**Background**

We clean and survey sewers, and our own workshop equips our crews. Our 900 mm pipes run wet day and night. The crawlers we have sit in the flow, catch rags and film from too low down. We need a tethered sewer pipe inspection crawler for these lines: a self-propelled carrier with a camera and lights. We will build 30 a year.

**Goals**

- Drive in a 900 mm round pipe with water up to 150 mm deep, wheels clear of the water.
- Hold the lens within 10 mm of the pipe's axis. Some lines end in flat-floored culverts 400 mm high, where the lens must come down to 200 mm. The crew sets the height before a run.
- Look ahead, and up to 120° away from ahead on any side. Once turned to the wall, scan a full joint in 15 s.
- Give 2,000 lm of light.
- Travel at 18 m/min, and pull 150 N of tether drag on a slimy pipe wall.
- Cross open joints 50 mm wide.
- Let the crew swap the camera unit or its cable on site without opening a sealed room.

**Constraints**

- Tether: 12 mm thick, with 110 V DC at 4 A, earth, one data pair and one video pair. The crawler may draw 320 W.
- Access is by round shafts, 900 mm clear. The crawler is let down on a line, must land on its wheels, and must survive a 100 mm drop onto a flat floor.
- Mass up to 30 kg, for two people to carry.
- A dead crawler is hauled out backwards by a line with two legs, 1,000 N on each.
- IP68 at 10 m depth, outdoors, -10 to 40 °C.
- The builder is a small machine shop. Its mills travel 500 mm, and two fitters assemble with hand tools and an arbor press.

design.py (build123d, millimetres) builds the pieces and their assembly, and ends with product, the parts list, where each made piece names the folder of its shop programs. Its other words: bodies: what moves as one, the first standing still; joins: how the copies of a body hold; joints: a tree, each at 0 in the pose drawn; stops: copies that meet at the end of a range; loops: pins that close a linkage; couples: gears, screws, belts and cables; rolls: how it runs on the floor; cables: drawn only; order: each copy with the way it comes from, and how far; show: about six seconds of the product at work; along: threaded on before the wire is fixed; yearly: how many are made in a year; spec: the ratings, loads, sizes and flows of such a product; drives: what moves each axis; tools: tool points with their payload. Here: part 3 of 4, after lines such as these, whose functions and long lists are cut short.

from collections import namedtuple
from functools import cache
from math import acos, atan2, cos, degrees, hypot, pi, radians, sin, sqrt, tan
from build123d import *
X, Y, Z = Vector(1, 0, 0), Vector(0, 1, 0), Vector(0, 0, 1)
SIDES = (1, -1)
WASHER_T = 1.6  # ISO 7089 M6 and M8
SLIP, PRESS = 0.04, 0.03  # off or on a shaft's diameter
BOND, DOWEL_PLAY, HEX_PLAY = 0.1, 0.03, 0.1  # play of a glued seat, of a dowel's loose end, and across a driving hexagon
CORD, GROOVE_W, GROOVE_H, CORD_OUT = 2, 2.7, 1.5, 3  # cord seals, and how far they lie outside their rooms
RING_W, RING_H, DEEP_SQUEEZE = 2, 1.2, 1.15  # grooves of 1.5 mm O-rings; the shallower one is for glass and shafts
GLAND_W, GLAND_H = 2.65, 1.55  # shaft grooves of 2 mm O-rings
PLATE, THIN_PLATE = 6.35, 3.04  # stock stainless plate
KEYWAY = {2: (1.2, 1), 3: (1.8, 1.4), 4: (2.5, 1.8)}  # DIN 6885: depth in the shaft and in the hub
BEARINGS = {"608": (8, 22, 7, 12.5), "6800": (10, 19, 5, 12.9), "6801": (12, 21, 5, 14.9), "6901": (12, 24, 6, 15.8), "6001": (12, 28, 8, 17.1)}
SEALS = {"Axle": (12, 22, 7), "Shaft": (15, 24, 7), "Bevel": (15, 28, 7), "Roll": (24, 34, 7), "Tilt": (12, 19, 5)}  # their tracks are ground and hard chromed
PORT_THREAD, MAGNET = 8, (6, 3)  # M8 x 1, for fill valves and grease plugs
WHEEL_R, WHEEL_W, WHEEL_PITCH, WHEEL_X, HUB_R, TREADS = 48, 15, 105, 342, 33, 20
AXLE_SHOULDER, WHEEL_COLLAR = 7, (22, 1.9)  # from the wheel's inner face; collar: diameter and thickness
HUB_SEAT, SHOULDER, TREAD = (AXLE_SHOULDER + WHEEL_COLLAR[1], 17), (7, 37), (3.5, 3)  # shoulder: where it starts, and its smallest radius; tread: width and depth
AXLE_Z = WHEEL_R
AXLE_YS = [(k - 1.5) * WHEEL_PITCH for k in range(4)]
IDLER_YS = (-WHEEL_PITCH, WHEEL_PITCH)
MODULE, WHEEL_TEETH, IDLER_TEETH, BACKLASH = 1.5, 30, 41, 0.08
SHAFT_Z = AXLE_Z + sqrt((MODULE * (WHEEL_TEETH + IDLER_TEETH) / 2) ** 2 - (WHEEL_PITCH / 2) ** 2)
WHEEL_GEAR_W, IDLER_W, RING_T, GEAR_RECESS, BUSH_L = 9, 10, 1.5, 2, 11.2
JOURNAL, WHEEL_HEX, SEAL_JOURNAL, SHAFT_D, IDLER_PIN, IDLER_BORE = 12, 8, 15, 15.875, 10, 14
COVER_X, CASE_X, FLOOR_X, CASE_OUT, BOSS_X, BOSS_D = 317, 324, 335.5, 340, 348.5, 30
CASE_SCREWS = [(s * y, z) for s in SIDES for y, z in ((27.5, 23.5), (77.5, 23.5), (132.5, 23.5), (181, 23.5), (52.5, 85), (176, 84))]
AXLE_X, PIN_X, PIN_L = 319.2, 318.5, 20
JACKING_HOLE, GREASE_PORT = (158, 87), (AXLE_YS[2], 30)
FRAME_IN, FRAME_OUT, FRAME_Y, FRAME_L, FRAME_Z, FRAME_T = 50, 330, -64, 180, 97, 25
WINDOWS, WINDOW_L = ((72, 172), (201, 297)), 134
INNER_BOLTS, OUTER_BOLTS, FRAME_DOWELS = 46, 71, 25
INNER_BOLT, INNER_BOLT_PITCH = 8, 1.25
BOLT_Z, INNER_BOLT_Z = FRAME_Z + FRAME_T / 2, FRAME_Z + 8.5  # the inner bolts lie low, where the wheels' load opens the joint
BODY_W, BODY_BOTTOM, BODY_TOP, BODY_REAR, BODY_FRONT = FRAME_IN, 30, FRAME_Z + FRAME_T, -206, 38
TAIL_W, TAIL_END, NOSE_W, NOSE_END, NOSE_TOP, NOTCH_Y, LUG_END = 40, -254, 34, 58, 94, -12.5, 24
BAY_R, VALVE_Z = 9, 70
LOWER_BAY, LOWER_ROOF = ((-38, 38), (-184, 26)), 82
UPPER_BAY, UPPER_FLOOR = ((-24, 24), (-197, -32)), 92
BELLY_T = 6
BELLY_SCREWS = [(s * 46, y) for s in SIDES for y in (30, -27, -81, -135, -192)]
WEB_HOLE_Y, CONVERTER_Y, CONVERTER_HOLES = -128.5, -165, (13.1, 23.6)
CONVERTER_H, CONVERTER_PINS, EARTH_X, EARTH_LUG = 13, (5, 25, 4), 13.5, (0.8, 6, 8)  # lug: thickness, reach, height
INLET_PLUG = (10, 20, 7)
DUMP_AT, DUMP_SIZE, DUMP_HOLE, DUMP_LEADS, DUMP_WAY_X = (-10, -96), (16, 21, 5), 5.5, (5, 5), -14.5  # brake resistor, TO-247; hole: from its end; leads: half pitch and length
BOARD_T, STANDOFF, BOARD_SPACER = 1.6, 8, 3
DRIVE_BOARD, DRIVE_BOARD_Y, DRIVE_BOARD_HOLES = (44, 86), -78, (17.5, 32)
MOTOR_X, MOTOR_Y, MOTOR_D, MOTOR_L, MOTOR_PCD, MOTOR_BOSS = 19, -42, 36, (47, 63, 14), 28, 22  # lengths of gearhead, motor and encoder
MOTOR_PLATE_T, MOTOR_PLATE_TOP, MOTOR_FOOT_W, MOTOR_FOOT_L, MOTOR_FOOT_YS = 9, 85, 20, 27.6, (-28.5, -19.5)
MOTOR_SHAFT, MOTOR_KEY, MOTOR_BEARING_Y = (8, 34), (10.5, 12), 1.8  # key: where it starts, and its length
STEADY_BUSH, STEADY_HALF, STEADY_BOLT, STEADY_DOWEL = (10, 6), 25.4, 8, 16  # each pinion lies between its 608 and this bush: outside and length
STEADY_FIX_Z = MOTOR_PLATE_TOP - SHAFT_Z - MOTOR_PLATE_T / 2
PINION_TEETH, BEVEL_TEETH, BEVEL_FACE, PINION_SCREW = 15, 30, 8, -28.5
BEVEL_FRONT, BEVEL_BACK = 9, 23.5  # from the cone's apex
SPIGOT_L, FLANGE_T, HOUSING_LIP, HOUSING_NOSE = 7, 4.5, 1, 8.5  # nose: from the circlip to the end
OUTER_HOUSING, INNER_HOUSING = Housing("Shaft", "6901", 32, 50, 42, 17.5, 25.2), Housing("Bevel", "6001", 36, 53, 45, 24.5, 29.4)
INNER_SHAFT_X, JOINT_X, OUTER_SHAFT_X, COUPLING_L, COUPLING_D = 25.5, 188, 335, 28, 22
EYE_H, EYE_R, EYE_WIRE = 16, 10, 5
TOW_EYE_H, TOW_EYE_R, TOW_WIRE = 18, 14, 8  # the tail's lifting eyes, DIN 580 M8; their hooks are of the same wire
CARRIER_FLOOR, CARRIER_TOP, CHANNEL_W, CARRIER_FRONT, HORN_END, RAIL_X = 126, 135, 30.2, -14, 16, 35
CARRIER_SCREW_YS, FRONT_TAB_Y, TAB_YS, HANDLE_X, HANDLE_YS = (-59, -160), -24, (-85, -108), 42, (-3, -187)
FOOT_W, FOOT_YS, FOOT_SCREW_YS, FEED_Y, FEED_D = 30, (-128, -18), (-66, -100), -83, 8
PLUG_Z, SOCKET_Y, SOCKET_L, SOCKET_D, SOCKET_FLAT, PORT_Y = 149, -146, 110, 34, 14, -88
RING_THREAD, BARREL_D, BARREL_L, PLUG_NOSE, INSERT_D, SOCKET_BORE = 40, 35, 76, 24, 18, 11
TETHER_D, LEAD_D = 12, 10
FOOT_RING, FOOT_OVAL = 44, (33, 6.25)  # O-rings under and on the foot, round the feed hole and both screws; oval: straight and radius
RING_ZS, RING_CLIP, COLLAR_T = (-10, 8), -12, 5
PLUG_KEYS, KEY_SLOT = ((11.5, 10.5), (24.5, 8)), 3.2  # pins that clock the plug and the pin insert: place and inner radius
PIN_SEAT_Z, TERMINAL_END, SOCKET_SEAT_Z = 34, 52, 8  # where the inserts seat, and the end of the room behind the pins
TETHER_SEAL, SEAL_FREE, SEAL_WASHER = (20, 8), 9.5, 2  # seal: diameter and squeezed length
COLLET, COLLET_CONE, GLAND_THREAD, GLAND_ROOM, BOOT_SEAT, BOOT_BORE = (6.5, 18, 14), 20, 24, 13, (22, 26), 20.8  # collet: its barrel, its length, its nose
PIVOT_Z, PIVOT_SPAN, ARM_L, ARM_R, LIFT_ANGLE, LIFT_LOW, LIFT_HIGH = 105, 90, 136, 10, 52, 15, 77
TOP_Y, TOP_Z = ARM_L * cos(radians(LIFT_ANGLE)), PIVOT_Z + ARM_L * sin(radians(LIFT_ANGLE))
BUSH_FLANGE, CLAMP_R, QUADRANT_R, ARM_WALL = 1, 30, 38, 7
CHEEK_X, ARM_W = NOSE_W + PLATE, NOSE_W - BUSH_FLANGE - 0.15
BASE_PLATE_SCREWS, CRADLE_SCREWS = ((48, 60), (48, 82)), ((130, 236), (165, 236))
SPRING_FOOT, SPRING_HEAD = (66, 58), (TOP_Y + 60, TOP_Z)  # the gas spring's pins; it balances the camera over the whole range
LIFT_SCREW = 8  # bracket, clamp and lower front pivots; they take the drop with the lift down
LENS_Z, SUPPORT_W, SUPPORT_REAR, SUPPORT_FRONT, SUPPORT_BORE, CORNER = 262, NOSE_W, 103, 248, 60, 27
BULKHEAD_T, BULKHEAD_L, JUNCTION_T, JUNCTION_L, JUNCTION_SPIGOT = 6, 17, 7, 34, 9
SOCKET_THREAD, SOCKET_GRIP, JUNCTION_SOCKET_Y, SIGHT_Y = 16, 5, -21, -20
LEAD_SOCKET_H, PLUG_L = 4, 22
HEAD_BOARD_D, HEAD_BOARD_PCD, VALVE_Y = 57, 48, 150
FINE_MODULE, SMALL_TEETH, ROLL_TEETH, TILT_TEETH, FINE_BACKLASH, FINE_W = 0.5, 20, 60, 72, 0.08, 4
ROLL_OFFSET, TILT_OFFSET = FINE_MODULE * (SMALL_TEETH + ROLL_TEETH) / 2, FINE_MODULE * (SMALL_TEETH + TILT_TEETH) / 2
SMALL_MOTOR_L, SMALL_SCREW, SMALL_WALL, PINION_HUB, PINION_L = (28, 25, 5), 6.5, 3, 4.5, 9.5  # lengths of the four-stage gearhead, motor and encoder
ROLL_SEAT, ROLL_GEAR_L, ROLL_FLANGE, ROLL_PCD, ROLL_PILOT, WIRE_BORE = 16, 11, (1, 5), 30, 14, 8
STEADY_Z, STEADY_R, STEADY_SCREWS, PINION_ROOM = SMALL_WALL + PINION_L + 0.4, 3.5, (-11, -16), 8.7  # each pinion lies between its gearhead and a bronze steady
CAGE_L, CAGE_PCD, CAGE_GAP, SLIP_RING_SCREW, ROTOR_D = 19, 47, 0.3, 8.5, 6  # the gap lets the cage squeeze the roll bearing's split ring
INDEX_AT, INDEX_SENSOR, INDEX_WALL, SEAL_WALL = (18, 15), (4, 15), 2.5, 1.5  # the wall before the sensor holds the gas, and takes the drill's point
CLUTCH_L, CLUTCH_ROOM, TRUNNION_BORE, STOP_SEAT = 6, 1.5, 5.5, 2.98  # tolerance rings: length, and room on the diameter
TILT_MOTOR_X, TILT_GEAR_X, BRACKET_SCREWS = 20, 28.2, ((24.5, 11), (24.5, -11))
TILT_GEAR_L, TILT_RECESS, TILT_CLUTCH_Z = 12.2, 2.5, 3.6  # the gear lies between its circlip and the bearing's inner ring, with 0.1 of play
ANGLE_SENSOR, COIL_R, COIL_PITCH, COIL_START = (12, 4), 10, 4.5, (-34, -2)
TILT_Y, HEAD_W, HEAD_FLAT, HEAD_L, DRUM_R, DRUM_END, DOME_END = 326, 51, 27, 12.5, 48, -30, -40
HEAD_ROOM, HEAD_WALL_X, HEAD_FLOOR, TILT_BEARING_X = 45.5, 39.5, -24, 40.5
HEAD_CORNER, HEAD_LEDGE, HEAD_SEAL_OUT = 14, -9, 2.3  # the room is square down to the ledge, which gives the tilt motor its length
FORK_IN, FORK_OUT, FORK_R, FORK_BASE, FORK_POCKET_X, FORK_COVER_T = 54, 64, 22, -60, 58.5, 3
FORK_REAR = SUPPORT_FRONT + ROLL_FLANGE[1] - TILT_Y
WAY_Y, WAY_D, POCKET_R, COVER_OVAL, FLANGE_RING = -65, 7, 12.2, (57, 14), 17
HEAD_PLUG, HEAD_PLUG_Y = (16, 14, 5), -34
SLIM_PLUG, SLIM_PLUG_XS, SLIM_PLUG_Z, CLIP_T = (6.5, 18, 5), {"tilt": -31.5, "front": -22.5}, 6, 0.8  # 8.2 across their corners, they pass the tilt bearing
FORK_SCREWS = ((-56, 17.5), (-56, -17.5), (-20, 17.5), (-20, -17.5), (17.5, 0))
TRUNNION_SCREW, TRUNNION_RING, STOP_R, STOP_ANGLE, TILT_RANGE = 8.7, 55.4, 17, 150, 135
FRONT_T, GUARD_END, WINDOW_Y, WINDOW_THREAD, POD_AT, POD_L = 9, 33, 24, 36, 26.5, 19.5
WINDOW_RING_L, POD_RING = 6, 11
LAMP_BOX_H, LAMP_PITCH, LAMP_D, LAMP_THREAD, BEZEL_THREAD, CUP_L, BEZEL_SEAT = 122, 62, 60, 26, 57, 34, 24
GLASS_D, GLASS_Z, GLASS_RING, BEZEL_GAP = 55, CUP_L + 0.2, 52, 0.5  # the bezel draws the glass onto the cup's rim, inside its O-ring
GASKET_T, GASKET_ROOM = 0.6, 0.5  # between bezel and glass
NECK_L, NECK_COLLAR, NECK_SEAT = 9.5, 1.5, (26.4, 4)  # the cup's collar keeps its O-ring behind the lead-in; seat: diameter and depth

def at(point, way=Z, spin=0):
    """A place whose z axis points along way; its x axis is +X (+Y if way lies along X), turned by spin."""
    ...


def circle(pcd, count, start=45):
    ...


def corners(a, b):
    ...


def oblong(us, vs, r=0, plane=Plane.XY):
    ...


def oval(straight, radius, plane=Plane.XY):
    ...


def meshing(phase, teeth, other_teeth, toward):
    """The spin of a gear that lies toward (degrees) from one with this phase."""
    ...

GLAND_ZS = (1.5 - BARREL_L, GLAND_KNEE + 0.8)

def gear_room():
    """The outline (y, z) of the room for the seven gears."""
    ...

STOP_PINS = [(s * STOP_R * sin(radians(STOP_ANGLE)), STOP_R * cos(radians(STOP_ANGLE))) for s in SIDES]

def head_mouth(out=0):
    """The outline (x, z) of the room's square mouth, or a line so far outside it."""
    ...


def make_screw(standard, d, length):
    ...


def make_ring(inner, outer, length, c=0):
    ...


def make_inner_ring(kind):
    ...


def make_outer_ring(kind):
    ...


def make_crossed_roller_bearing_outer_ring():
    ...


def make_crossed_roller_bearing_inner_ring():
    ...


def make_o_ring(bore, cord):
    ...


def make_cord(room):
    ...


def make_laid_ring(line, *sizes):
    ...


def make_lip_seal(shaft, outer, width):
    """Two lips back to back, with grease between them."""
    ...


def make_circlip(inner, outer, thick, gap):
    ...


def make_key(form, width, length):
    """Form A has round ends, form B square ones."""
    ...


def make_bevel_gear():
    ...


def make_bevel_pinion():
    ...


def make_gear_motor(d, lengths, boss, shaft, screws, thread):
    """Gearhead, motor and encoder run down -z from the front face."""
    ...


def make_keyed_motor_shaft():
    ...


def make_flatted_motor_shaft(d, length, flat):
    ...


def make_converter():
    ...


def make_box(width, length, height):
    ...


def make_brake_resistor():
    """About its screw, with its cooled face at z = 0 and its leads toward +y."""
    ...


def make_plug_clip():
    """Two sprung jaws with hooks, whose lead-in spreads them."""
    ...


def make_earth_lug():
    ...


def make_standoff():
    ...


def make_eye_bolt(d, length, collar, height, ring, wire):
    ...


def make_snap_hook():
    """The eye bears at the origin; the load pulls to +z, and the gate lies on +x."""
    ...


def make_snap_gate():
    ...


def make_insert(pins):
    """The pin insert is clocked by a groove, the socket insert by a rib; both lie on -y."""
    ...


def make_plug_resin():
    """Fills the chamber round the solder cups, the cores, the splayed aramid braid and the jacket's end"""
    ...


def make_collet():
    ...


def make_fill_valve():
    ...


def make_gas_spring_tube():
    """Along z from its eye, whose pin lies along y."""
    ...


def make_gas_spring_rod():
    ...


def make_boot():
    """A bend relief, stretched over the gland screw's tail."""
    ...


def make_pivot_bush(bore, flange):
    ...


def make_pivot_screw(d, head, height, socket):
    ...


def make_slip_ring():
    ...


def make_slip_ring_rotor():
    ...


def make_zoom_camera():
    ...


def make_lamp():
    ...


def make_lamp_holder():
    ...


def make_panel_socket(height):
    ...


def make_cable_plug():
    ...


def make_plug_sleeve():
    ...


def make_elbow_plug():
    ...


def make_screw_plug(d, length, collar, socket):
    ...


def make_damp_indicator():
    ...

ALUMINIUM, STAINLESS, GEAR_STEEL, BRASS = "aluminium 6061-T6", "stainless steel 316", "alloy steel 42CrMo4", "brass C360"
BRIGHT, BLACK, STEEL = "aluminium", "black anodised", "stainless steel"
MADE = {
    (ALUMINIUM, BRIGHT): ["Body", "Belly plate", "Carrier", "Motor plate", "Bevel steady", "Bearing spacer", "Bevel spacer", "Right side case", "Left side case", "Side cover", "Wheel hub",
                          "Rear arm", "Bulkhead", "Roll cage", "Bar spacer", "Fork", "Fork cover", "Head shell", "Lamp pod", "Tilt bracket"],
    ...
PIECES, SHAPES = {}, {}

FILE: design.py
def thread(male, d, pitch, start, end):
    return {"male": male, "d": d, "pitch": pitch, "from": list(start), "to": list(end)}


def axial(male, d, pitch, a, b):
    return thread(male, d, pitch, (0, 0, a), (0, 0, b))


def buy(name, what, make, *sizes, **facts):
    PIECES[name], SHAPES[name] = {"bought": what, **facts}, lambda: make(*sizes)


for (material, finish), names in MADE.items():
    for name in names:
        folder = name.lower().replace(" ", "_")
        PIECES[name], SHAPES[name] = {"folder": folder, "material": material, "finish": finish}, globals()["make_" + folder]

for name, threads in {
    "Connector housing": [axial(True, RING_THREAD, 1, 0, RING_ZS[1]), axial(False, SOCKET_THREAD, 1, SOCKET_L, SOCKET_L - SOCKET_GRIP - 2)],
    "Plug ring": [axial(False, RING_THREAD, 1, -2, RING_ZS[1])],
    "Plug barrel": [axial(False, GLAND_THREAD, 1, -BARREL_L, GLAND_ROOM - BARREL_L - 2)],
    "Gland screw": [axial(True, GLAND_THREAD, 1, *GLAND_ZS)],
    "Lamp box": [thread(False, LAMP_THREAD, 1, (0, 0, s * LAMP_PITCH / 2), (0, -NECK_L - 2, s * LAMP_PITCH / 2)) for s in SIDES],
    "Lamp cup": [axial(True, LAMP_THREAD, 1, -NECK_L, -NECK_COLLAR - GLAND_W), axial(True, BEZEL_THREAD, 1, BEZEL_SEAT + 2, GLASS_Z - DEEP_SQUEEZE)],
    "Lamp bezel": [axial(False, BEZEL_THREAD, 1, BEZEL_SEAT + BEZEL_GAP, GLASS_Z - 0.6)],
    "Head front": [thread(False, WINDOW_THREAD, 1.5, (0, GUARD_END, 0), (0, GUARD_END - WINDOW_RING_L - 0.5, 0)), *[thread(False, 8, 1, (x, HEAD_L, z), (x, HEAD_L + FRONT_T, z)) for x, z in corners(POD_AT, POD_AT)]],
    "Window ring": [axial(True, WINDOW_THREAD, 1.5, 0, WINDOW_RING_L)],
    "Lamp pod": [axial(True, 8, 1, -FRONT_T, -2)],
}.items():
    PIECES[name]["threads"] = threads

SCREW_KINDS = {"Cap": "ISO4762", "Button": "ISO7380", "Countersunk": "ISO10642", "Set": "ISO4026"}
RUBBER = {"material": "rubber NBR", "finish": "black rubber"}
PLATED = {"material": "brass", "finish": "chrome"}
DRIVE_MOTOR = "planetary gear motor 36 mm, 24 V 70 W, 37:1, 108 rpm, 3.7 N m, hardened shaft 8 f7 x 34, with encoder and suppression capacitors"
HEAD_MOTOR = "planetary gear motor 16 x 58 mm, 24 V 3 W, 690:1, 15 rpm, 0.35 N m (0.6 intermittent), with encoder and suppression capacitors"
SLIP_RING, LAMP_PLUG = "capsule slip ring 12.4 mm, 12 ways, 2 A", "sealed cable plug M16 x 1, 2 pins, keyed, 5 A, IP68"
MOTOR_SCREWS, SMALL_SCREWS = circle(MOTOR_PCD, 4), [(s * SMALL_SCREW, 0) for s in SIDES]

for kind in BEARINGS:
    buy(f"Bearing {kind} inner ring", f"BEARING {kind}", make_inner_ring, kind)
    buy(f"Bearing {kind} outer ring", f"BEARING {kind}", make_outer_ring, kind)
for ring, make, grams in (("inner", make_crossed_roller_bearing_inner_ring, 16.4), ("outer", make_crossed_roller_bearing_outer_ring, 23.6)):
    buy(f"Bearing roll {ring} ring", "crossed roller bearing 20 x 36 x 8, split outer ring, 3.1 kN", make, material="bearing steel", finish="ground steel", grams=grams)
for name, sizes in SEALS.items():
    buy(f"{name} seal", "twin-lip shaft seal %g x %g x %g, lips back to back, greased, 3 bar, NBR with stainless springs" % sizes, make_lip_seal, *sizes, **RUBBER)
for name, bore, sizes in (("Foot seal", 32, FOOT_OVAL), ("Fork seal", 63, COVER_OVAL)):
    buy(name, f"O-ring, NBR 70, bore {bore}, cord 1.5 mm, laid in an oval groove", make_laid_ring, oval, *sizes, **RUBBER)
buy("Head seal", "O-ring, NBR 70, bore 96, cord 1.5 mm, laid in a square groove", make_laid_ring, head_mouth, HEAD_SEAL_OUT, **RUBBER)
for name, room in {"Carrier seal": lambda: oblong(*UPPER_BAY, BAY_R), "Belly seal": lambda: oblong(*LOWER_BAY, BAY_R), "Case seal": gear_room}.items():
    buy(name, f"O-ring cord 2 mm, NBR 70, spliced as {name.lower()}", lambda room: make_cord(room()), room, **RUBBER)
for name, what, sizes in (("Shaft circlip", "shaft circlip DIN 471 12 x 1", (11.5, 15.1, 1, 3.3)), ("Roll circlip", "shaft circlip DIN 471 16 x 1", (15.2, 19.6, 1, 3.6)), ("Tilt circlip", "shaft circlip DIN 471 10 x 1", (9.6, 13.2, 1, 3)),
                          ("Bore circlip", "bore circlip DIN 472 24 x 1.2", (20, OUTER_HOUSING.groove, 1.2, 5.2)), ("Bevel circlip", "bore circlip DIN 472 28 x 1.2", (23.6, INNER_HOUSING.groove, 1.2, 5.8))):
    buy(name, what, make_circlip, *sizes, material="spring steel", finish="blackened steel", flexible=True)
for name, what, sizes in (("Plug circlip", "shaft circlip DIN 471 35 x 1.5, stainless", (33, 40.8, 1.5, 5)), ("Stud clip", "DIN6799 5", (5, 11, 0.7, 4.1))):
    buy(name, what, make_circlip, *sizes, material="stainless spring steel 301", finish=STEEL, flexible=True)
for name, d, torque in (("Roll clutch", ROLL_SEAT, 1.6), ("Tilt clutch", BEARINGS["6800"][0], 1.9)):
    buy(name, f"tolerance ring {d} x {CLUTCH_L}, slips at {torque} N m", make_circlip, d - SLIP, d + CLUTCH_ROOM + SLIP, CLUTCH_L, 1, material="stainless spring steel 301", finish=STEEL, flexible=True)
buy("Plug resin", "two-part potting resin, poured as plug resin", make_plug_resin, material="polyurethane resin", finish="black plastic")
for d, length in ((3, 6), (3, 8), (3, 12), (6, 20), (IDLER_PIN, PIN_L)):
    buy(f"Dowel {d}x{length}", f"ISO2338 {d}x{length}", make_ring, 0, d, length, 0.1 * d, **({} if d == IDLER_PIN else {"material": STAINLESS, "finish": STEEL}))
buy("Drive motor", DRIVE_MOTOR, make_gear_motor, MOTOR_D, MOTOR_L, MOTOR_BOSS, MOTOR_SHAFT[0], MOTOR_SCREWS, 3, material="steel", finish="steel", grams=620, threads=[thread(False, 3, 0.5, (x, y, 0), (x, y, -7)) for x, y in MOTOR_SCREWS])
buy("Drive motor shaft", DRIVE_MOTOR, make_keyed_motor_shaft, material="steel C45", finish="steel", grams=15)
buy("Head motor", HEAD_MOTOR, make_gear_motor, 16, SMALL_MOTOR_L, 8, 3, SMALL_SCREWS, 2, material="steel", finish="steel", grams=55, threads=[thread(False, 2, 0.4, (x, y, 0), (x, y, -5)) for x, y in SMALL_SCREWS])
buy("Head motor shaft", HEAD_MOTOR, make_flatted_motor_shaft, 3, 16, 1, material="steel C45", finish="steel", grams=1)
buy("Bevel gear", "stock bevel gear, module 1.5, 30 teeth, hardened, bore 12 with keyway", make_bevel_gear, material="case-hardening steel 16MnCr5", finish="blackened steel")
buy("Bevel pinion", "stock bevel gear, module 1.5, 15 teeth, hardened, bore 8 with keyway", make_bevel_pinion, material="case-hardening steel 16MnCr5", finish="blackened steel", threads=[thread(False, 4, 0.7, (9, 0, PINION_SCREW), (5, 0, PINION_SCREW))])
buy("Converter", "DC/DC converter, quarter brick, 43 to 160 V in, 24 V 12.5 A out, 300 W, isolated and fused", make_converter, material="aluminium and epoxy", finish="black plastic", grams=85)
buy("Inlet plug", "latching inline plug with its socket, 2 poles, keyed, 250 V 9 A", make_box, *INLET_PLUG, material="PA6 V0", finish="white plastic", grams=3)
buy("Head plug", "latching inline plug with its socket, 12 poles, keyed, 50 V 1 A", make_box, *HEAD_PLUG, material="PA6 V0", finish="white plastic", grams=1)
buy("Slim plug", "latching inline plug with its socket, 7 poles in two rows, 1 mm pitch, keyed, 50 V 1 A", make_box, *SLIM_PLUG, material="PA6 V0", finish="white plastic", grams=1)
buy("Plug clip", "self-adhesive nylon clip for a 6.5 mm plug", make_plug_clip, material="PA6", finish="white plastic", flexible=True)
buy("Brake resistor", "thick-film power resistor TO-247, 4.7 ohm 140 W, insulated base, with heat paste", make_brake_resistor, material="ceramic", finish="black plastic", grams=6)
buy("Steady bush", "wrapped composite bush 8 x 10 x 6", make_ring, MOTOR_SHAFT[0] + DOWEL_PLAY, *STEADY_BUSH, 0.3, material="phosphor bronze", finish="bronze")
buy("Index sensor", "Hall switch in a 4 mm barrel, 5 V, with leads", make_ring, 0, *INDEX_SENSOR, 0.3, material="PBT-GF30", finish="black plastic", grams=1)
buy("Index magnet", "MAGNET 6x3", make_ring, 0, *MAGNET, 0.15)
buy("Angle sensor", "potted absolute magnetic angle sensor, 12 bit, 5 V, with leads", make_box, ANGLE_SENSOR[0], *ANGLE_SENSOR, material="PBT-GF30", finish="black plastic", grams=1)
buy("Angle magnet", "disc magnet 6 x 3, magnetised across its diameter", make_ring, 0, *MAGNET, 0.15, material="steel", finish="chrome")
buy("Fill valve", "Schrader tank valve M8 x 1 with seal and cap, nickel-plated, 10 bar", make_fill_valve, **PLATED, grams=9, threads=[axial(True, PORT_THREAD, 1, 0, -5)])
for name, make, grams in (("Gas spring tube", make_gas_spring_tube, 53), ("Gas spring rod", make_gas_spring_rod, 27)):
    buy(name, "gas spring with eyes 6/15, stroke 60, length 185, 150 N, stainless", make, material=STAINLESS, finish=STEEL, grams=grams)
buy("Board spacer", "aluminium round spacer M3 x 3, plain, outside 6", make_ring, 3.2, 6, BOARD_SPACER, material=ALUMINIUM, finish=BRIGHT)
buy("Earth lug", "angled crimp ring terminal M4, toothed, for the earth wire", make_earth_lug, **PLATED)
buy("Standoff", "male-female hexagon standoff M3 x 8 + 6", make_standoff, material="brass", finish="brass", threads=[axial(True, 3, 0.5, 0, -6), axial(False, 3, 0.5, STANDOFF, STANDOFF - 6)])
buy("Eye bolt", "eye bolt M6, small pattern, stainless A4", make_eye_bolt, 6, 12, 13, EYE_H, EYE_R, EYE_WIRE, material=STAINLESS, finish=STEEL, threads=[axial(True, 6, 1, 0, -12)])
buy("Lifting eye", "lifting eye bolt DIN 580 M8, stainless A4", make_eye_bolt, 8, 13, 20, TOW_EYE_H, TOW_EYE_R, TOW_WIRE, material=STAINLESS, finish=STEEL, threads=[axial(True, 8, 1.25, 0, -13)])

for name, make in (("Snap hook", make_snap_hook), ("Snap gate", make_snap_gate)):
    buy(name, "stainless snap hook 80 x 8 with sprung gate, 230 kg", make, material=STAINLESS, finish=STEEL)
buy("Socket insert", "connector insert 18 mm, 7 sockets, keyed, 250 V 10 A", make_insert, False, material="PBT-GF30", finish="black plastic")
buy("Pin insert", "connector insert 18 mm, 7 pins, keyed, 250 V 10 A", make_insert, True, material="PBT-GF30", finish="black plastic")
buy("Gland seal", "cable gland sealing insert 12 x 20 x 9.5, NBR", make_ring, TETHER_D, TETHER_SEAL[0], SEAL_FREE, **RUBBER)
buy("Gland washer", "small washer ISO 7092 M12, 13 x 20 x 2, stainless A4", make_ring, 13, TETHER_SEAL[0] - 0.2, SEAL_WASHER, material=STAINLESS, finish=STEEL)
buy("Gland collet", "cable gland clamping collet, slit, for cable 10 to 12.5 mm", make_collet, material="PA6", finish="black plastic")
buy("Boot", "moulded cable boot 35 mm for 12 mm cable", make_boot, material="rubber CR", finish="black rubber")
for name, bore, flange in (("Pivot bush", 8, 15), ("Heavy pivot bush", 10, 18)):
    buy(name, f"flanged plain bush {bore} x {bore + 2} x 7.5, flange {flange}, plastic", make_pivot_bush, bore, flange, material="acetal (POM)", finish="dark grey plastic")
for name, d, pitch, sizes, grade in (("Pivot screw", 6, 1, (13, 5.5, 4), "A4"), ("Heavy pivot screw", LIFT_SCREW, INNER_BOLT_PITCH, (16, 7, 5), "A4-80")):
    buy(name, f"shoulder screw {d + 2} x 8, short thread M{d} with locking patch, stainless {grade}", make_pivot_screw, d, *sizes, material=STAINLESS, finish=STEEL, threads=[axial(True, d, pitch, 0, -6)])
buy("Friction washer", "brass washer 8.4 x 16 x 1", make_ring, 8.4, 16, BUSH_FLANGE, material="brass", finish="brass")
buy("Washer", "ISO7089 M6", make_ring, 6.4, 12, WASHER_T, material=STAINLESS, finish=STEEL)
buy("Frame washer", "ISO7089 M8", make_ring, 8.4, 16, WASHER_T, material=STAINLESS, finish=STEEL)
buy("Slip ring", SLIP_RING, make_slip_ring, material="PBT-GF30", finish="black plastic", grams=9)
buy("Slip ring rotor", SLIP_RING, make_slip_ring_rotor, material="PBT-GF30", finish="black plastic", grams=2)
for name, sizes in {"Wire sleeve": (WAY_D - 1, WAY_D, 52), "Feed sleeve": (FEED_D - 1, FEED_D, 21), "Rotor sleeve": (ROTOR_D, WIRE_BORE, 6), "Tether sleeve": (TETHER_D, COLLET[2], 24)}.items():
    buy(name, "silicone sleeve %g x %g, cut to %g" % sizes, make_ring, *sizes, material="silicone", finish="black rubber")
buy("Zoom camera", "colour camera block 31 x 42 x 58, 10 x optical zoom, 24 V 3 W", make_zoom_camera, material="PC", finish="black plastic", grams=80)
buy("Camera window", "sapphire window 34 x 3", make_ring, 0, 34, 3, material="glass", finish="clear")
buy("Head lamp", "potted LED spot 26 mm with lens, 24 V 2 W, IP68", make_ring, 0, 25.9, POD_L - 5.5, material="PC", finish="#fff4d0 plastic", grams=10)
buy("Lamp", "reflector lamp GU5.3, 50 x 46, LED 7 W, 600 lm, 24 V", make_lamp, material="aluminium", finish="chrome", grams=39)
buy("Lamp holder", "ceramic lamp holder GU5.3 with leads", make_lamp_holder, material="ceramic", finish="white plastic", grams=6)
buy("Lamp window", "toughened glass disc 55 x 3", make_ring, 0, GLASS_D, 3, 0.3, material="glass", finish="clear")
buy("Window gasket", "flat gasket 55 x 48 x 0.6, silicone", make_ring, 48, GLASS_D, GASKET_T, material="silicone", finish="black rubber")
for name, height, contacts in (("Junction socket", 24, 2), ("Lamp socket", 6, 2), ("Lead socket", LEAD_SOCKET_H, 6)):
    buy(name, f"sealed panel socket M16 x 1, {height} high, {contacts} contacts, keyed, 5 A, IP68", make_panel_socket, height, **PLATED, grams=20 + height,
        threads=[axial(True, SOCKET_THREAD, 1, 0, -SOCKET_GRIP), axial(True, SOCKET_THREAD, 1, height, height + 8)])
for name, finish in (("Junction plug", "chrome"), ("Lamp plug", "dark grey paint")):
    buy(name, LAMP_PLUG, make_cable_plug, material="brass", finish=finish, grams=24, threads=[axial(False, SOCKET_THREAD, 1, 0, 8)])
buy("Plug sleeve", LAMP_PLUG, make_plug_sleeve, **RUBBER)
for name, form, make in (("Lead plug", "straight", make_cable_plug), ("Elbow plug", "angled", make_elbow_plug)):
    buy(name, f"sealed cable plug M16 x 1, {form}, 6 pins, keyed, 5 A, IP68, potted onto the lead", make, **PLATED, grams=26, threads=[axial(False, SOCKET_THREAD, 1, 0, 8)])
for name, pitch, sizes in (("Screw plug", 1.5, (14, 9, 19, 6)), ("Grease plug", 1, (PORT_THREAD, 8, 12, 4))):
    buy(name, f"screw plug DIN908 M{sizes[0]}x{pitch} with sealing coat, stainless", make_screw_plug, *sizes, material=STAINLESS, finish=STEEL, threads=[axial(True, sizes[0], pitch, 0, -sizes[1])])
buy("Sealing screw", "countersunk sealing screw M5 x 8 with an O-ring under its head, stainless A4", make_screw, "ISO10642", 5, 8, material=STAINLESS, finish=STEEL, threads=[axial(True, 5, 0.8, -3.1, -8)])
buy("Damp indicator", "humidity indicator window 26 x 14", make_damp_indicator, material="PC", finish="#d9b8a0 plastic")


# ---------------------------------------------------------------- assembly, in its order

PLACES, BODIES, JOINS, JOINTS, COUPLES, DRIVES, WHEELS, ORDER = {}, {"chassis": []}, [], [], [], [], [], []
DRY_KEY = ("steel C45", "steel")


def place(piece, where, body):
    PLACES.setdefault(piece, []).append(where)
    BODIES.setdefault(body, []).append(f"{piece}-{len(PLACES[piece])}")
    return BODIES[body][-1]


def put(steps, names, *moves, **how):
    """One step; moves lead from its place outward."""
    if len(moves) == 1:
        how.update({"from": list(moves[0].normalized()), "travel": moves[0].length})
    elif moves:
        how["path"] = [list(move) for move in moves]
    steps.append({"put": names, **how})


def fit(steps, piece, places, *moves, body="chassis", on=None, join="press", **how):
    names = [place(piece, where, body) for where in (places if isinstance(places, list) else [places])]
    put(steps, names, *moves, **how)
    JOINS.extend([name, on, join] for name in names if on)
    return names if isinstance(places, list) else names[0]


def group(steps, name, inner, *moves):
    steps.append({"group": name, "steps": inner})
    put(steps, ["@" + name], *moves)


def screws(steps, kind, d, length, spots, way, body="chassis", locked=False, grade=""):
    name = f"{kind} screw M{d}x{length}" + ", thread lock" * locked + f", {grade}" * bool(grade)
    buy(name, f"{SCREW_KINDS[kind]} M{d}x{length}", make_screw, SCREW_KINDS[kind], d, length, finish=STEEL, material=STAINLESS)
    return fit(steps, name, [at(spot, way) for spot in spots], way * (length + 8), body=body)


def bolts(steps, kind, length, spots, way, d=6, **how):
    """Screws on washers."""
    fit(steps, "Frame washer" if d == INNER_BOLT else "Washer", [at(spot, way) for spot in spots], way * 15)
    return screws(steps, kind, d, length, [Vector(spot) + way * WASHER_T for spot in spots], way, **how)


def set_screw(steps, d, length, hub, flat, z, body):
    return screws(steps, "Set", d, length, [point(hub, flat + length, 0, z)], point(hub, 1, 0, 0) - hub.position, body, locked=True)


def o_ring(steps, bore, cord, where, move, body="chassis"):
    buy(f"O-ring {bore}x{cord}", f"ORING {bore}x{cord}", make_o_ring, bore, cord, **RUBBER)
    return fit(steps, f"O-ring {bore}x{cord}", where, move, body=body)


def face_ring(steps, bore, face, body="chassis"):
    return o_ring(steps, bore, 1.5, face * Pos(0, 0, 0.75 - RING_H), axis(face) * 20, body)


def bearing(steps, kind, where, move, seat, fixed, turning):
    outer, inner = place(f"Bearing {kind} outer ring", where, fixed), place(f"Bearing {kind} inner ring", where, turning)
    put(steps, [outer, inner], move)
    if seat:
        JOINS.append([outer, seat, "press"])
    return inner


def key(steps, form, width, length, shaft, d, z, body, on, material=STAINLESS, finish=STEEL):
    name = f"Key {form} {width}x{length}"
    buy(name, f"parallel key DIN6885 {form} {width} x {width} x {length}", make_key, form, width, length, material=material, finish=finish)
    return fit(steps, name, shaft * Pos(d / 2 - KEYWAY[width][0], 0, z), (point(shaft, 1, 0, 0) - shaft.position) * 12, body=body, on=on)


def point(where, x, y, z):
    return (where * Pos(x, y, z)).position


def axis(where):
    return point(where, 0, 0, 1) - where.position


def hinge(name, on, where, way, moves=None, **more):
    JOINTS.append({"name": name, "type": "hinge", "on": on, "moves": moves or name, "at": list(where), "axis": list(way), **more})


def mesh(follows, drive, ratio, *between):
    COUPLES.append({"follows": follows, "drive": drive, "ratio": ratio, "between": list(between)})


def shaft_unit(steps, piece, kind, housing_at, shaft_at, clip, key_length, length, body):
    """A half shaft in its sealed housing, with the thrust ring and keys on it. While it is pressed in, a tube through the housing's lip backs the first inner ring."""
    out, width = axis(housing_at), BEARINGS[kind.bearing][2]
    spacer, circlip = ("Bevel spacer", "Bevel circlip") if kind == INNER_HOUSING else ("Bearing spacer", "Bore circlip")
    housing = fit(steps, f"{kind.name} housing", housing_at)
    rings = [bearing(steps, kind.bearing, housing_at * Pos(0, 0, HOUSING_LIP), out * 40, housing, "chassis", body)]
    fit(steps, spacer, housing_at * Pos(0, 0, HOUSING_LIP + width), out * 30)
    fit(steps, f"Inner {spacer.lower()}", housing_at * Pos(0, 0, HOUSING_LIP + width), out * 30, body=body)
    rings.append(bearing(steps, kind.bearing, housing_at * Pos(0, 0, kind.clip - width), out * 25, housing, "chassis", body))
    fit(steps, circlip, housing_at * Pos(0, 0, kind.clip), out * 15, on=housing, join="snap")
    fit(steps, f"{kind.name} seal", housing_at * Pos(0, 0, kind.clip + HOUSING_NOSE - SEALS[kind.name][2]), out * 15, on=housing)
    o_ring(steps, kind.spigot - 3, 2, housing_at * Pos(0, 0, 2.4 + GLAND_W / 2), out * -15)
    shaft = fit(steps, piece, shaft_at, out * 60, body=body)
    JOINS.extend([ring, shaft, "press"] for ring in rings)
    fit(steps, "Thrust ring", housing_at * Pos(0, 0, HOUSING_LIP - RING_T), out * -30, body=body)
    key(steps, "B", 4, key_length, shaft_at, JOURNAL, clip, body, shaft, *(DRY_KEY if key_length < 10 else ()))
    key(steps, "B", 4, 10, shaft_at, JOURNAL, length - 11, body, shaft)
    return shaft


def clutched(steps, piece, ring, where, ring_z, join, shaft, *moves):
    """A gear with its tolerance ring."""
    unit = []
    gear = fit(unit, piece, where, body="fork")
    JOINS.append([fit(unit, ring, where * Pos(0, 0, ring_z), axis(where) * 15, body="fork", on=gear, join=join), shaft, "press"])
    group(steps, piece.lower(), unit, *moves)
    return gear


def gear_motor(steps, piece, where, spin, body, rotor):
    pair = [place(piece, where, body), place(piece + " shaft", where * Rot(0, 0, spin), rotor)]
    put(steps, pair, axis(where) * -35)
    hinge(rotor, body, where.position, axis(where))
    return pair


def head_drive(steps, motor_at, spin, body, rotor):
    """A small gear motor with its pinion and steady."""
    out, pinion_at = axis(motor_at), motor_at * Pos(0, 0, SMALL_WALL + 0.2 + PINION_L) * Rot(0, 0, spin) * Rot(180, 0, 0)
    pair = gear_motor(steps, "Head motor", motor_at, spin, body, rotor)
    screws(steps, "Cap", 2, 6, [point(motor_at, x, 0, SMALL_WALL) for x, _ in SMALL_SCREWS], out, body)
    pinion = fit(steps, "Head pinion", pinion_at, out * 25, body=rotor, on=pair[1], join="glue")
    set_screw(steps, 2, 3, pinion_at, 1, PINION_L - PINION_HUB / 2, rotor)
    fit(steps, "Pinion steady", motor_at * Pos(0, 0, STEADY_Z), out * 15, body=body)
    screws(steps, "Cap", 2, 16, [point(motor_at, x, 0, 0) for x in STEADY_SCREWS], -out, body, locked=True)
    return pair, pinion


HANDS = {1: "right", -1: "left"}
HALF_TURN = {1: Location(), -1: Rot(0, 0, 180)}  # the left drive train is the right one, turned about z
SHAFT_SPIN = 180 / BEVEL_TEETH
DRIVEN = {s: f"{hand} wheel 2" for s, hand in HANDS.items()}  # the four wheels of a side turn as one
bevels = {}

# Tractor: cross shafts, motors, electronics
BODY = fit(ORDER, "Body", Location())
for s, hand in HANDS.items():
    turn, body, unit = HALF_TURN[s], f"{hand} shaft", []
    bevels[s] = fit(ORDER, "Bevel gear", turn * at((MOTOR_X, 0, SHAFT_Z), -X, -SHAFT_SPIN), X * -6 * s, Z * -70, body=body)
    shaft = shaft_unit(unit, "Inner half shaft", INNER_HOUSING, turn * at((BODY_W - SPIGOT_L, 0, SHAFT_Z), X), turn * at((INNER_SHAFT_X, 0, SHAFT_Z), X, SHAFT_SPIN),
                       MOTOR_X + BEVEL_FRONT - INNER_SHAFT_X, 10, JOINT_X - 0.5 - INNER_SHAFT_X, body)
    group(ORDER, f"{hand} inner shaft unit", unit, X * 40 * s)
    screws(ORDER, "Cap", 3, 8, [(s * (BODY_W + FLANGE_T), y, SHAFT_Z + z) for y, z in circle(INNER_HOUSING.pcd, 4)], s * X)
    fit(ORDER, "Shaft circlip", turn * at((MOTOR_X + BEVEL_FRONT, 0, SHAFT_Z), -X), X * -6 * s, Z * -60, body=body, on=shaft, join="snap")
    hinge(body, "chassis", (s * JOINT_X, 0, SHAFT_Z), X)

DUMP_PLACE = at((*DUMP_AT, LOWER_ROOF), -Z)  # the body is its heat sink
fit(ORDER, "Brake resistor", DUMP_PLACE, Z * -60)
screws(ORDER, "Button", 3, 10, [point(DUMP_PLACE, 0, 0, DUMP_SIZE[2])], -Z, locked=True)
unit = []
plate = fit(unit, "Motor plate", Pos(0, MOTOR_Y, SHAFT_Z))
for s, hand in HANDS.items():
    rotor, apex = f"{hand} motor", at((s * MOTOR_X, 0, SHAFT_Z), Y, 90 - 90 * s)
    face = apex * Pos(0, 0, MOTOR_Y)
    ring = bearing(unit, "608", face * Pos(0, 0, MOTOR_BEARING_Y), Y * 45, plate, "chassis", rotor)  # pressed by its outer ring, with the plate on the anvil
    pair = gear_motor(unit, "Drive motor", at(face.position, Y), 90 - 90 * s, "chassis", rotor)
    screws(unit, "Cap", 3, 14, [(s * MOTOR_X + x, MOTOR_Y + MOTOR_PLATE_T, SHAFT_Z + z) for x, z in MOTOR_SCREWS], Y)
    JOINS.append([ring, pair[1], "glue"])  # the shaft slides in with medium-strength retaining compound, so that no press loads the gearhead
    key(unit, "A", 2, MOTOR_KEY[1], face, MOTOR_SHAFT[0], MOTOR_KEY[0], rotor, pair[1], *DRY_KEY)
    pinion = fit(unit, "Bevel pinion", apex, Y * 35, body=rotor)
    set_screw(unit, 4, 4, apex, MOTOR_SHAFT[0] / 2 - KEYWAY[2][0] + 2, PINION_SCREW, rotor)  # on the key
    mesh(rotor, f"{hand} shaft", s * BEVEL_TEETH / PINION_TEETH, pinion, bevels[s])
    DRIVES.append({"joint": DRIVEN[s], "by": pair, "rated": 5, "peak": 8, "speed": 440})
FOOT_END, inner = MOTOR_Y + MOTOR_FOOT_L, []
fit(unit, "Dowel 3x12", [at((s * STEADY_DOWEL, FOOT_END - 7, SHAFT_Z + STEADY_FIX_Z), Y) for s in SIDES], Y * 20, on=plate)
steady = fit(inner, "Bevel steady", Pos(0, FOOT_END, SHAFT_Z))
fit(inner, "Steady bush", [at((s * MOTOR_X, FOOT_END, SHAFT_Z), Y) for s in SIDES], Y * 15, on=steady)
group(unit, "bevel steady", inner, Y * 15)
screws(unit, "Button", 4, 14, [(s * STEADY_BOLT, FOOT_END + STEADY_BUSH[1], SHAFT_Z + STEADY_FIX_Z) for s in SIDES], Y, locked=True)
group(ORDER, "motor unit", unit, Y * -10, Z * -70)
screws(ORDER, "Cap", 4, 16, [(0, y, MOTOR_PLATE_TOP - MOTOR_PLATE_T) for y in MOTOR_FOOT_YS], -Z, locked=True)
fit(ORDER, "Earth lug", Pos(EARTH_X, WEB_HOLE_Y, UPPER_FLOOR), Z * 45)
screws(ORDER, "Cap", 4, 8, [(EARTH_X, WEB_HOLE_Y, UPPER_FLOOR + EARTH_LUG[0])], Z)
converter = fit(ORDER, "Converter", Pos(0, CONVERTER_Y, UPPER_FLOOR), Z * 45)
screws(ORDER, "Cap", 3, 20, [(x, CONVERTER_Y + y, UPPER_FLOOR + CONVERTER_H) for x, y in corners(*CONVERTER_HOLES)], Z)
fit(ORDER, "Inlet plug", Pos(0, CONVERTER_Y - 3, UPPER_FLOOR + CONVERTER_H), Z * 30, on=converter, join="glue")
posts = [Vector(x, DRIVE_BOARD_Y + y, UPPER_FLOOR) for x, y in corners(*DRIVE_BOARD_HOLES)]
fit(ORDER, "Board spacer", [Pos(p) for p in posts], Z * 45)
fit(ORDER, "Drive board", Pos(0, DRIVE_BOARD_Y, UPPER_FLOOR + BOARD_SPACER), Z * 35)
screws(ORDER, "Button", 3, 10, [p + Z * (BOARD_SPACER + BOARD_T) for p in posts], Z)
fit(ORDER, "Fill valve", at((0, NOSE_END, VALVE_Z), Y), Y * 20)
unit = []
fit(unit, "Belly plate", Pos(0, 0, BODY_BOTTOM))
fit(unit, "Belly seal", Pos(0, 0, BODY_BOTTOM - GROOVE_H + CORD / 2), Z * 15)
group(ORDER, "belly", unit, Z * -20)
screws(ORDER, "Button", 4, 12, [(x, y, BODY_BOTTOM - BELLY_T) for x, y in BELLY_SCREWS], -Z)

# Lift
STUDS = [at((NOSE_W, *pin), -X) for pin in (SPRING_FOOT, SPRING_HEAD)]  # on the right side, with the clamp
for s in SIDES:
    fit(ORDER, "Pivot bush", at((s * NOSE_W, 0, PIVOT_Z), -s * X), X * -10 * s, Z * 40, on=BODY)
    unit = []
    plate = fit(unit, "Lift plate", at((s * (NOSE_W + PLATE / 2) - PLATE / 2, 0, 0), X))
    if s > 0:
        fit(unit, "Spring stud", STUDS[0], X * -15, on=plate)
    group(ORDER, f"{HANDS[s]} lift plate", unit, X * 30 * s)
    screws(ORDER, "Cap", LIFT_SCREW, 16, [(s * CHEEK_X, y, z) for y, z in BASE_PLATE_SCREWS], s * X, grade="A4-80 stainless")
fit(ORDER, "Rear arm", Pos(0, 0, PIVOT_Z) * Rot(LIFT_ANGLE, 0, 0), Z * 50, body="rear arm")
for s, piece in ((1, "Quadrant arm"), (-1, "Front arm")):
    fit(ORDER, "Pivot screw", at((s * ARM_W, 0, PIVOT_Z), s * X), X * 35 * s, body="rear arm")
    body, face, unit = piece.lower(), s * (CHEEK_X + BUSH_FLANGE), []
    if s > 0:
        fit(ORDER, "Friction washer", at((CHEEK_X, PIVOT_SPAN - CLAMP_R, PIVOT_Z), X), X * 20)
    arm = fit(unit, piece, at((face + (s - 1) * PLATE / 2, PIVOT_SPAN, PIVOT_Z), X, LIFT_ANGLE), body=body)
    for bush, y, z in (("Heavy pivot bush", 0, PIVOT_Z), ("Pivot bush", TOP_Y, TOP_Z)):
        fit(unit, bush, at((face, PIVOT_SPAN + y, z), -s * X), X * -12 * s, body=body, on=arm)
    group(ORDER, body, unit, X * 25 * s)
    fit(ORDER, "Heavy pivot screw", at((s * CHEEK_X, PIVOT_SPAN, PIVOT_Z), s * X), X * 25 * s)
CLAMP = bolts(ORDER, "Cap", 16, [(CHEEK_X + BUSH_FLANGE + PLATE, PIVOT_SPAN - CLAMP_R, PIVOT_Z)], X, LIFT_SCREW, grade="A4-80 stainless")[0]
LIFT_RANGE = [LIFT_LOW - LIFT_ANGLE, LIFT_HIGH - LIFT_ANGLE]
hinge("lift", "chassis", (CHEEK_X, PIVOT_SPAN, PIVOT_Z), X, "quadrant arm", range=LIFT_RANGE, holds_by=[CLAMP, "Quadrant arm-1"])
hinge("support", "quadrant arm", (CHEEK_X, PIVOT_SPAN + TOP_Y, TOP_Z), X)
hinge("rear arm", "chassis", (0, 0, PIVOT_Z), X)
hinge("front arm", "chassis", (-CHEEK_X, PIVOT_SPAN, PIVOT_Z), X)

# Carrier and connector. They are wired as one unit: the contacts go into the plugs' housings after the leads are threaded,
# and the leads are long enough to be plugged in, and the earth lead screwed down, while the unit lies beside the open bay.
SOCKET_AT, unit, inner = at((0, SOCKET_Y, PLUG_Z), Y), [], []
housing = fit(inner, "Connector housing", SOCKET_AT)
fit(inner, "Dowel 3x6", [at((0, SOCKET_Y + z, PLUG_Z - r), -Z) for z, r in PLUG_KEYS], Z * -15, on=housing)
fit(inner, "Pin insert", SOCKET_AT * Pos(0, 0, PIN_SEAT_Z) * Rot(180, 0, 0), Y * -50, on=housing, join="glue")
fit(inner, "Lead socket", SOCKET_AT * Pos(0, 0, SOCKET_L), Y * 20)
fit(inner, "Sealing screw", Pos(0, PORT_Y, PLUG_Z + SOCKET_FLAT), Z * 16)
fit(unit, "Carrier", Location())
face_ring(unit, FOOT_RING, at((0, FEED_Y, CARRIER_FLOOR)))
steps = []
fit(steps, "Connector foot", Location())
fit(steps, "Foot seal", at((0, FEED_Y, CARRIER_TOP + 0.75 - RING_H), Z, 90), Z * 20)  # grease keeps it in its groove
group(unit, "foot with its seal", steps, Z * 25)
group(unit, "connector", inner, Z * 25)
fit(unit, "Feed sleeve", Pos(0, FEED_Y, BODY_TOP + 1), Z * -30, on=housing)
HOUSING_LUGS = [at((0, y, BODY_TOP), -Z, spin) for y, spin in zip(FOOT_SCREW_YS, (180, 0))]  # their screws earth the housing
fit(unit, "Earth lug", HOUSING_LUGS, Z * -20)
screws(unit, "Button", 4, 20, [(0, y, BODY_TOP - EARTH_LUG[0]) for y in FOOT_SCREW_YS], -Z)
fit(ORDER, "Carrier seal", Pos(0, 0, BODY_TOP - GROOVE_H + CORD / 2), Z * 15)
group(ORDER, "carrier with connector", unit, Z * 30)
screws(ORDER, "Cap", 4, 16, [(s * RAIL_X, y, CARRIER_TOP - 4.5) for s in SIDES for y in CARRIER_SCREW_YS], Z)
for s in SIDES:
    flip = Pos(0, 0, THIN_PLATE / 2) * Rot(0, 90 - 90 * s, 0) * Pos(0, 0, -THIN_PLATE / 2)
    fit(ORDER, "Clamp tab", Pos(s * RAIL_X, 0, CARRIER_TOP) * flip, Z * 40)
    screws(ORDER, "Button", 4, 10, [(s * RAIL_X, y, CARRIER_TOP + THIN_PLATE) for y in TAB_YS], Z)
    fit(ORDER, "Front tab", Pos(s * RAIL_X, FRONT_TAB_Y, CARRIER_TOP) * flip, X * 35 * s)
    screws(ORDER, "Button", 4, 25, [(s * RAIL_X, FRONT_TAB_Y, CARRIER_TOP + THIN_PLATE)], Z)
    fit(ORDER, "Eye bolt", [at((s * HANDLE_X, y, CARRIER_TOP), Z, 90) for y in HANDLE_YS], Z * 25)

# Frames and side units
for s, hand in HANDS.items():
    turn, shaft_body, out = HALF_TURN[s], f"{hand} shaft", s * X
    dowels = [(FRAME_Y + t * FRAME_DOWELS, BOLT_Z) for t in SIDES]
    fit(ORDER, "Dowel 6x20", [at((s * (BODY_W - 10), y, z), out) for y, z in dowels], out * 25, on=BODY)
    frame = fit(ORDER, "Ladder frame", Pos(0, FRAME_Y, BOLT_Z) * turn, out * 25)
    bolts(ORDER, "Cap", 40, [(s * WINDOWS[0][0], FRAME_Y + t * INNER_BOLTS, INNER_BOLT_Z) for t in SIDES], out, INNER_BOLT, grade="A4-80 stainless")
    fit(ORDER, "Dowel 6x20", [at((s * (FRAME_OUT - 11), y, z), out) for y, z in dowels], out * 25, on=frame)
    fit(ORDER, "Coupling", turn * at((JOINT_X, 0, SHAFT_Z), X, SHAFT_SPIN), out * 30, body=shaft_body)

    # Each axle gets both its bearings on the press, by their inner rings. The outer rings, whose load stands still, slide into cover and case, between two shoulders.
    # The gears are meshed in the open, on the cover; the case then goes on over the axles' long ends.
    unit, case_unit, shaft_steps = [], [], []
    cover = fit(unit, "Side cover", turn)
    case = fit(case_unit, f"{hand.capitalize()} side case", Location())
    fit(unit, "Dowel 10x20", [turn * at((PIN_X, y, SHAFT_Z), X) for y in IDLER_YS], out * 25, on=cover)
    outer_at = turn * at((OUTER_SHAFT_X, 0, SHAFT_Z), -X, -SHAFT_SPIN)
    gear_x = CASE_X - HOUSING_LIP + RING_T
    shaft = shaft_unit(shaft_steps, "Outer half shaft", OUTER_HOUSING, turn * at((CASE_X, 0, SHAFT_Z), -X), outer_at, OUTER_SHAFT_X - gear_x - IDLER_W + GEAR_RECESS, 8, OUTER_SHAFT_X - JOINT_X - 0.5, shaft_body)
    group(unit, f"{hand} outer shaft unit", shaft_steps, out * -30)
    screws(unit, "Cap", 3, 8, [(s * (COVER_X - FLANGE_T), y, SHAFT_Z + z) for y, z in circle(OUTER_HOUSING.pcd, 4)], -out)
    drive_gear = fit(unit, "Drive gear", turn * at((gear_x, 0, SHAFT_Z), X, SHAFT_SPIN), out * 20, body=shaft_body)
    fit(unit, "Shaft circlip", turn * at((gear_x + IDLER_W - GEAR_RECESS, 0, SHAFT_Z), X), out * 12, body=shaft_body, on=shaft, join="snap")
    wheels = []
    for half, idler_y in ((AXLE_YS[2:], IDLER_YS[1]), (AXLE_YS[1::-1], IDLER_YS[0])):  # from the drive gear outward
        last = (shaft_body, drive_gear, 0, SHAFT_Z, IDLER_TEETH, SHAFT_SPIN)
        for y, z, teeth in ((half[0], AXLE_Z, WHEEL_TEETH), (idler_y, SHAFT_Z, IDLER_TEETH), (half[1], AXLE_Z, WHEEL_TEETH)):
            driver, mate, last_y, last_z, last_teeth, last_spin = last
            spin, steps = meshing(last_spin, last_teeth, teeth, degrees(atan2(z - last_z, y - last_y))), []
            on_axis = lambda x: turn * at((x, y, z), X, spin)
            if teeth == IDLER_TEETH:
                body = f"{hand} {'front' if s * y > 0 else 'rear'} idler"
                gear = fit(steps, "Idler gear", on_axis((CASE_X + FLOOR_X - IDLER_W) / 2), body=body)
                fit(steps, "Idler bush", on_axis((CASE_X + FLOOR_X - BUSH_L) / 2), out * -20, body=body, on=gear)
            else:
                body = f"{hand} wheel {4 - AXLE_YS.index(s * y)}"
                axle = fit(steps, "Axle", on_axis(AXLE_X), body=body)
                key(steps, "B", 4, 8, on_axis(CASE_X + RING_T), JOURNAL, 0.25, body, axle, *DRY_KEY)
                gear = fit(steps, "Wheel gear", on_axis(CASE_X + RING_T), out * -25, body=body)
                fit(steps, "Thrust ring", on_axis(CASE_X), out * -15, body=body)
                for x, move in ((CASE_X - BEARINGS["6801"][2], out * -15), (FLOOR_X, out * 30)):
                    JOINS.append([bearing(steps, "6801", on_axis(x), move, None, "chassis", body), axle, "press"])
                wheels.append((body, on_axis(WHEEL_X)))
            group(unit, body, steps, out * 30)
            hinge(body, "chassis", (s * CASE_OUT, s * y, z), X)
            if body == DRIVEN[s]:
                mesh(driver, body, -teeth / last_teeth, mate, gear)
            else:
                mesh(body, driver, -last_teeth / teeth, gear, mate)
            last = (body, gear, y, z, teeth, spin)
    fit(case_unit, "Case seal", turn * at((CASE_X + GROOVE_H - CORD / 2, 0, 0), X), out * -20)
    group(unit, f"{hand} case", case_unit, out * 45)
    screws(unit, "Countersunk", 4, 16, [(s * COVER_X, y, z) for y, z in CASE_SCREWS], -out)
    fit(unit, "Axle seal", [turn * at((BOSS_X - SEALS["Axle"][2], y, AXLE_Z), X) for y in AXLE_YS], out * 25, on=case)
    fit(unit, "Grease plug", turn * at((COVER_X, *GREASE_PORT), -X), out * -20)
    for body, where in wheels:
        steps = []
        fit(unit, "Wheel collar", where * Pos(0, 0, AXLE_SHOULDER), out * 20, body=body)
        hub = fit(steps, "Wheel hub", where, body=body)
        tyre = fit(steps, "Tyre", where, out * 25, body=body, on=hub, join="overmould")  # moulded on, not pushed on
        group(unit, f"{body} with its tyre", steps, out * 30)
        fit(unit, "Wheel cap", where * Pos(0, 0, HUB_SEAT[1]), out * 15, body=body)
        screws(unit, "Countersunk", 4, 12, [point(where, 0, 0, HUB_SEAT[1] + 3.5)], out, body, locked=True)
        WHEELS.append([body, tyre])
    group(ORDER, f"{hand} side unit", unit, out * 160)
    bolts(ORDER, "Cap", 25, [(s * CASE_OUT, FRAME_Y + t * OUTER_BOLTS, BOLT_Z) for t in SIDES], out)

# Roll drive
ROLL_AT, HEAD_AT, roll_unit = at((0, SUPPORT_FRONT, LENS_Z), Y), Pos(0, TILT_Y, LENS_Z), []
on_roll = lambda z: ROLL_AT * Pos(0, 0, z)
bulkhead = fit(roll_unit, "Bulkhead", ROLL_AT, body="support")
fit(roll_unit, "Roll seal", on_roll(-SEAL_WALL - SEALS["Roll"][2]), Y * -25, body="support", on=bulkhead)
fit(roll_unit, "Index sensor", on_roll(-INDEX_WALL - INDEX_SENSOR[1]) * Pos(INDEX_AT[0], -INDEX_AT[1], 0), Y * -25, body="support", on=bulkhead, join="glue")
ring = bearing(roll_unit, "roll", on_roll(-BULKHEAD_L), Y * -20, bulkhead, "support", "fork")
o_ring(roll_unit, 57, 2, on_roll(GLAND_W / 2 - 13), Y * -20, "support")
roll_shaft = fit(roll_unit, "Roll shaft", ROLL_AT, Y * 45, body="fork")
JOINS.append([ring, roll_shaft, "press"])
gear_at = on_roll(-BULKHEAD_L - ROLL_GEAR_L)
roll_gear = clutched(roll_unit, "Roll gear", "Roll clutch", gear_at, ROLL_GEAR_L - CLUTCH_L - 0.2, "press", roll_shaft, Y * -25)
fit(roll_unit, "Roll circlip", gear_at * Pos(0, 0, -1), Y * -12, body="fork", on=roll_shaft, join="snap")
fit(roll_unit, "Dowel 3x8", [on_roll(-BULKHEAD_L - 3.5) * Pos(x, y, 0) for x, y in circle(CAGE_PCD, 2, 0)], Y * -15, body="support", on=bulkhead)
unit, cage_back = [], on_roll(-BULKHEAD_L - CAGE_L)
fit(unit, "Roll cage", on_roll(-BULKHEAD_L), body="support")
pair, pinion = head_drive(unit, cage_back * Pos(0, ROLL_OFFSET, 0), 90 - 180 / SMALL_TEETH, "support", "roll motor")
group(roll_unit, "roll cage", unit, Y * -30)
screws(roll_unit, "Cap", 3, 25, [point(cage_back, x, y, 0) for x, y in circle(CAGE_PCD, 3, -90)], -Y, "support")
sleeve = fit(roll_unit, "Rotor sleeve", gear_at * Pos(0, 0, -3), Y * -20, body="fork", on=roll_shaft)  # it turns the slip ring's rotor, and lets it float
put(roll_unit, [place("Slip ring", cage_back, "support"), place("Slip ring rotor", cage_back, "fork")], Y * -60)
JOINS.append(["Slip ring rotor-1", sleeve, "press"])
screws(roll_unit, "Cap", 2, 5, [point(cage_back, s * SLIP_RING_SCREW, 0, -2) for s in SIDES], -Y, "support")
hinge("head roll", "support", ROLL_AT.position, Y, "fork")
mesh("roll motor", "head roll", -ROLL_TEETH / SMALL_TEETH, pinion, roll_gear)
DRIVES.append({"joint": "head roll", "by": pair, "rated": 1, "peak": 1.5, "speed": 30})

# Support with junction block, fork and head
support, on_head = [], lambda x, y, z: point(HEAD_AT, x, y, z)
REAR_AT = Pos(0, SUPPORT_REAR, LENS_Z)
on_rear = lambda x, y, z: point(REAR_AT, x, y, z)
fit(support, "Support housing", REAR_AT, body="support")
fit(support, "Fill valve", at((0, VALVE_Y, LENS_Z - SUPPORT_W), -Z), Z * -20, body="support")
group(support, "roll drive", roll_unit, Y * 95)
screws(support, "Countersunk", 4, 16, [point(ROLL_AT, x, y, 0) for x, y in corners(CORNER, CORNER)], Y, "support")
unit = []
fork = fit(unit, "Fork", HEAD_AT, body="fork")
fit(unit, "Index magnet", at(on_head(INDEX_AT[0], FORK_REAR + 0.5, INDEX_AT[1]), Y), Y * -15, body="fork", on=fork, join="glue")
face_ring(unit, FLANGE_RING, at(on_head(0, FORK_REAR, 0), -Y), "fork")
group(support, "fork with its magnet", unit, Y * 20)
screws(support, "Cap", 4, 12, [on_head(x, FORK_BASE - 5, z) for x, z in circle(ROLL_PCD, 4)], Y, "fork", locked=True)
fit(support, "Wire sleeve", at(on_head(-FORK_POCKET_X, WAY_Y, 0), X), X * -65, body="fork", on=fork)
fit(support, "Dowel 3x12", at(on_head(HEAD_W + 0.5, 0, STOP_R), X), X * 25, body="fork", on=fork)
unit, rings = [], {}
shell = fit(unit, "Head shell", HEAD_AT, body="head")
fit(unit, "Sealing screw", at(on_head(0, 0, -HEAD_W), -Z), Z * -16, body="head")
SLIM_PLUGS = [at(on_head(x, HEAD_FLOOR, SLIM_PLUG_Z), Y) for x in SLIM_PLUG_XS.values()]
clips = fit(unit, "Plug clip", SLIM_PLUGS, Y * 45, body="head", on=shell, join="glue")
fit(unit, "Dowel 3x8", [at(on_head(HEAD_W - 5.5, y, z), X) for y, z in STOP_PINS], X * 15, body="head", on=shell)

for s in SIDES:
    rings[s] = bearing(unit, "6800", at(on_head(s * TILT_BEARING_X, 0, 0), s * X), X * 20 * s, shell, "head", "fork")
    fit(unit, "Tilt seal", at(on_head(s * (HEAD_W - SEALS["Tilt"][2]), 0, 0), s * X), X * 12 * s, body="head", on=shell)
group(support, "head shell", unit, Y * 80)
# The gear is laid in the shell and backed by a block across the room; its trunnion is pressed in from outside, up to the flange.
gear_at = at(on_head(TILT_GEAR_X, 0, 0), X)
tilt_gear = clutched(support, "Tilt gear", "Tilt clutch", gear_at, TILT_CLUTCH_Z + 0.1, "snap", "Trunnion-1", X * -3, Y * 50)
for s, piece in ((1, "Trunnion"), (-1, "Wire trunnion")):
    unit, along = [], at(on_head(0, 0, 0), s * X)
    pin = fit(unit, piece, along, body="fork", on=rings[s])
    if s > 0:
        fit(unit, "Angle magnet", along * Pos(0, 0, TILT_GEAR_X), X * -15, body="fork", on=pin, join="glue")
    else:
        o_ring(unit, 9.5, 1.5, along * Pos(0, 0, TRUNNION_RING + RING_W / 2), X * 25, "fork")
    group(support, piece.lower(), unit, X * 50 * s)
    screws(support, "Button", 3, 6, [on_head(s * (FORK_POCKET_X + 2), 0, t * TRUNNION_SCREW) for t in SIDES], s * X, "fork", locked=True)  # the thread lock seals them
    if s > 0:
        fit(support, "Tilt circlip", gear_at * Pos(0, 0, TILT_RECESS - 1), X * -8, Y * 40, body="fork", on=pin, join="snap")
    else:  # the coil's harness stays in this trunnion; unplugged here and inside the head, it draws out with it through bearing, seal and fork
        fit(support, "Head plug", at(on_head(-FORK_POCKET_X, HEAD_PLUG_Y, 0), -X, 90), X * -20, body="fork", on=fork, join="glue")
        fit(support, "Fork seal", at(on_head(RING_H - 0.75 - FORK_OUT, -COVER_OVAL[0] / 2, 0), -X), X * -15, body="fork")
    fit(support, "Fork cover", Pos(on_head(s * FORK_OUT, 0, 0)) * Rot(0, 90 - 90 * s, 0), X * 15 * s, body="fork")
    screws(support, "Countersunk", 3, 8, [on_head(s * (FORK_OUT + FORK_COVER_T), y, z) for y, z in FORK_SCREWS], s * X, "fork")
for where, clip in zip(SLIM_PLUGS, clips):  # tilt drive and head front are each wired and tested on the bench, and plugged in here
    fit(support, "Slim plug", where * Pos(0, 0, CLIP_T), Y * 45, body="head", on=clip, join="clamp")
unit = []
bracket = fit(unit, "Tilt bracket", HEAD_AT, body="head")
pair, pinion = head_drive(unit, at(on_head(TILT_MOTOR_X, 0, TILT_OFFSET), X), 90 + 180 / SMALL_TEETH, "head", "tilt motor")
fit(unit, "Angle sensor", at(on_head(TILT_MOTOR_X + SMALL_WALL, 0, 0), X), X * 20, body="head", on=bracket, join="glue")
group(support, "tilt drive", unit, Z * 1.3, Y * 55)
screws(support, "Cap", 3, 14, [on_head(x, HEAD_FLOOR + 8, z) for x, z in BRACKET_SCREWS], Y, "head")  # the play of these screws sets the mesh
fit(support, "Head seal", at(on_head(0, HEAD_L + 0.75 - RING_H, 0), Y), Y * 20, body="head")
unit = []
fit(unit, "Head front", HEAD_AT, body="head")
face_ring(unit, 28, at(on_head(0, WINDOW_Y, 0), Y), "head")
fit(unit, "Camera window", at(on_head(0, WINDOW_Y, 0), Y), Y * 25, body="head")
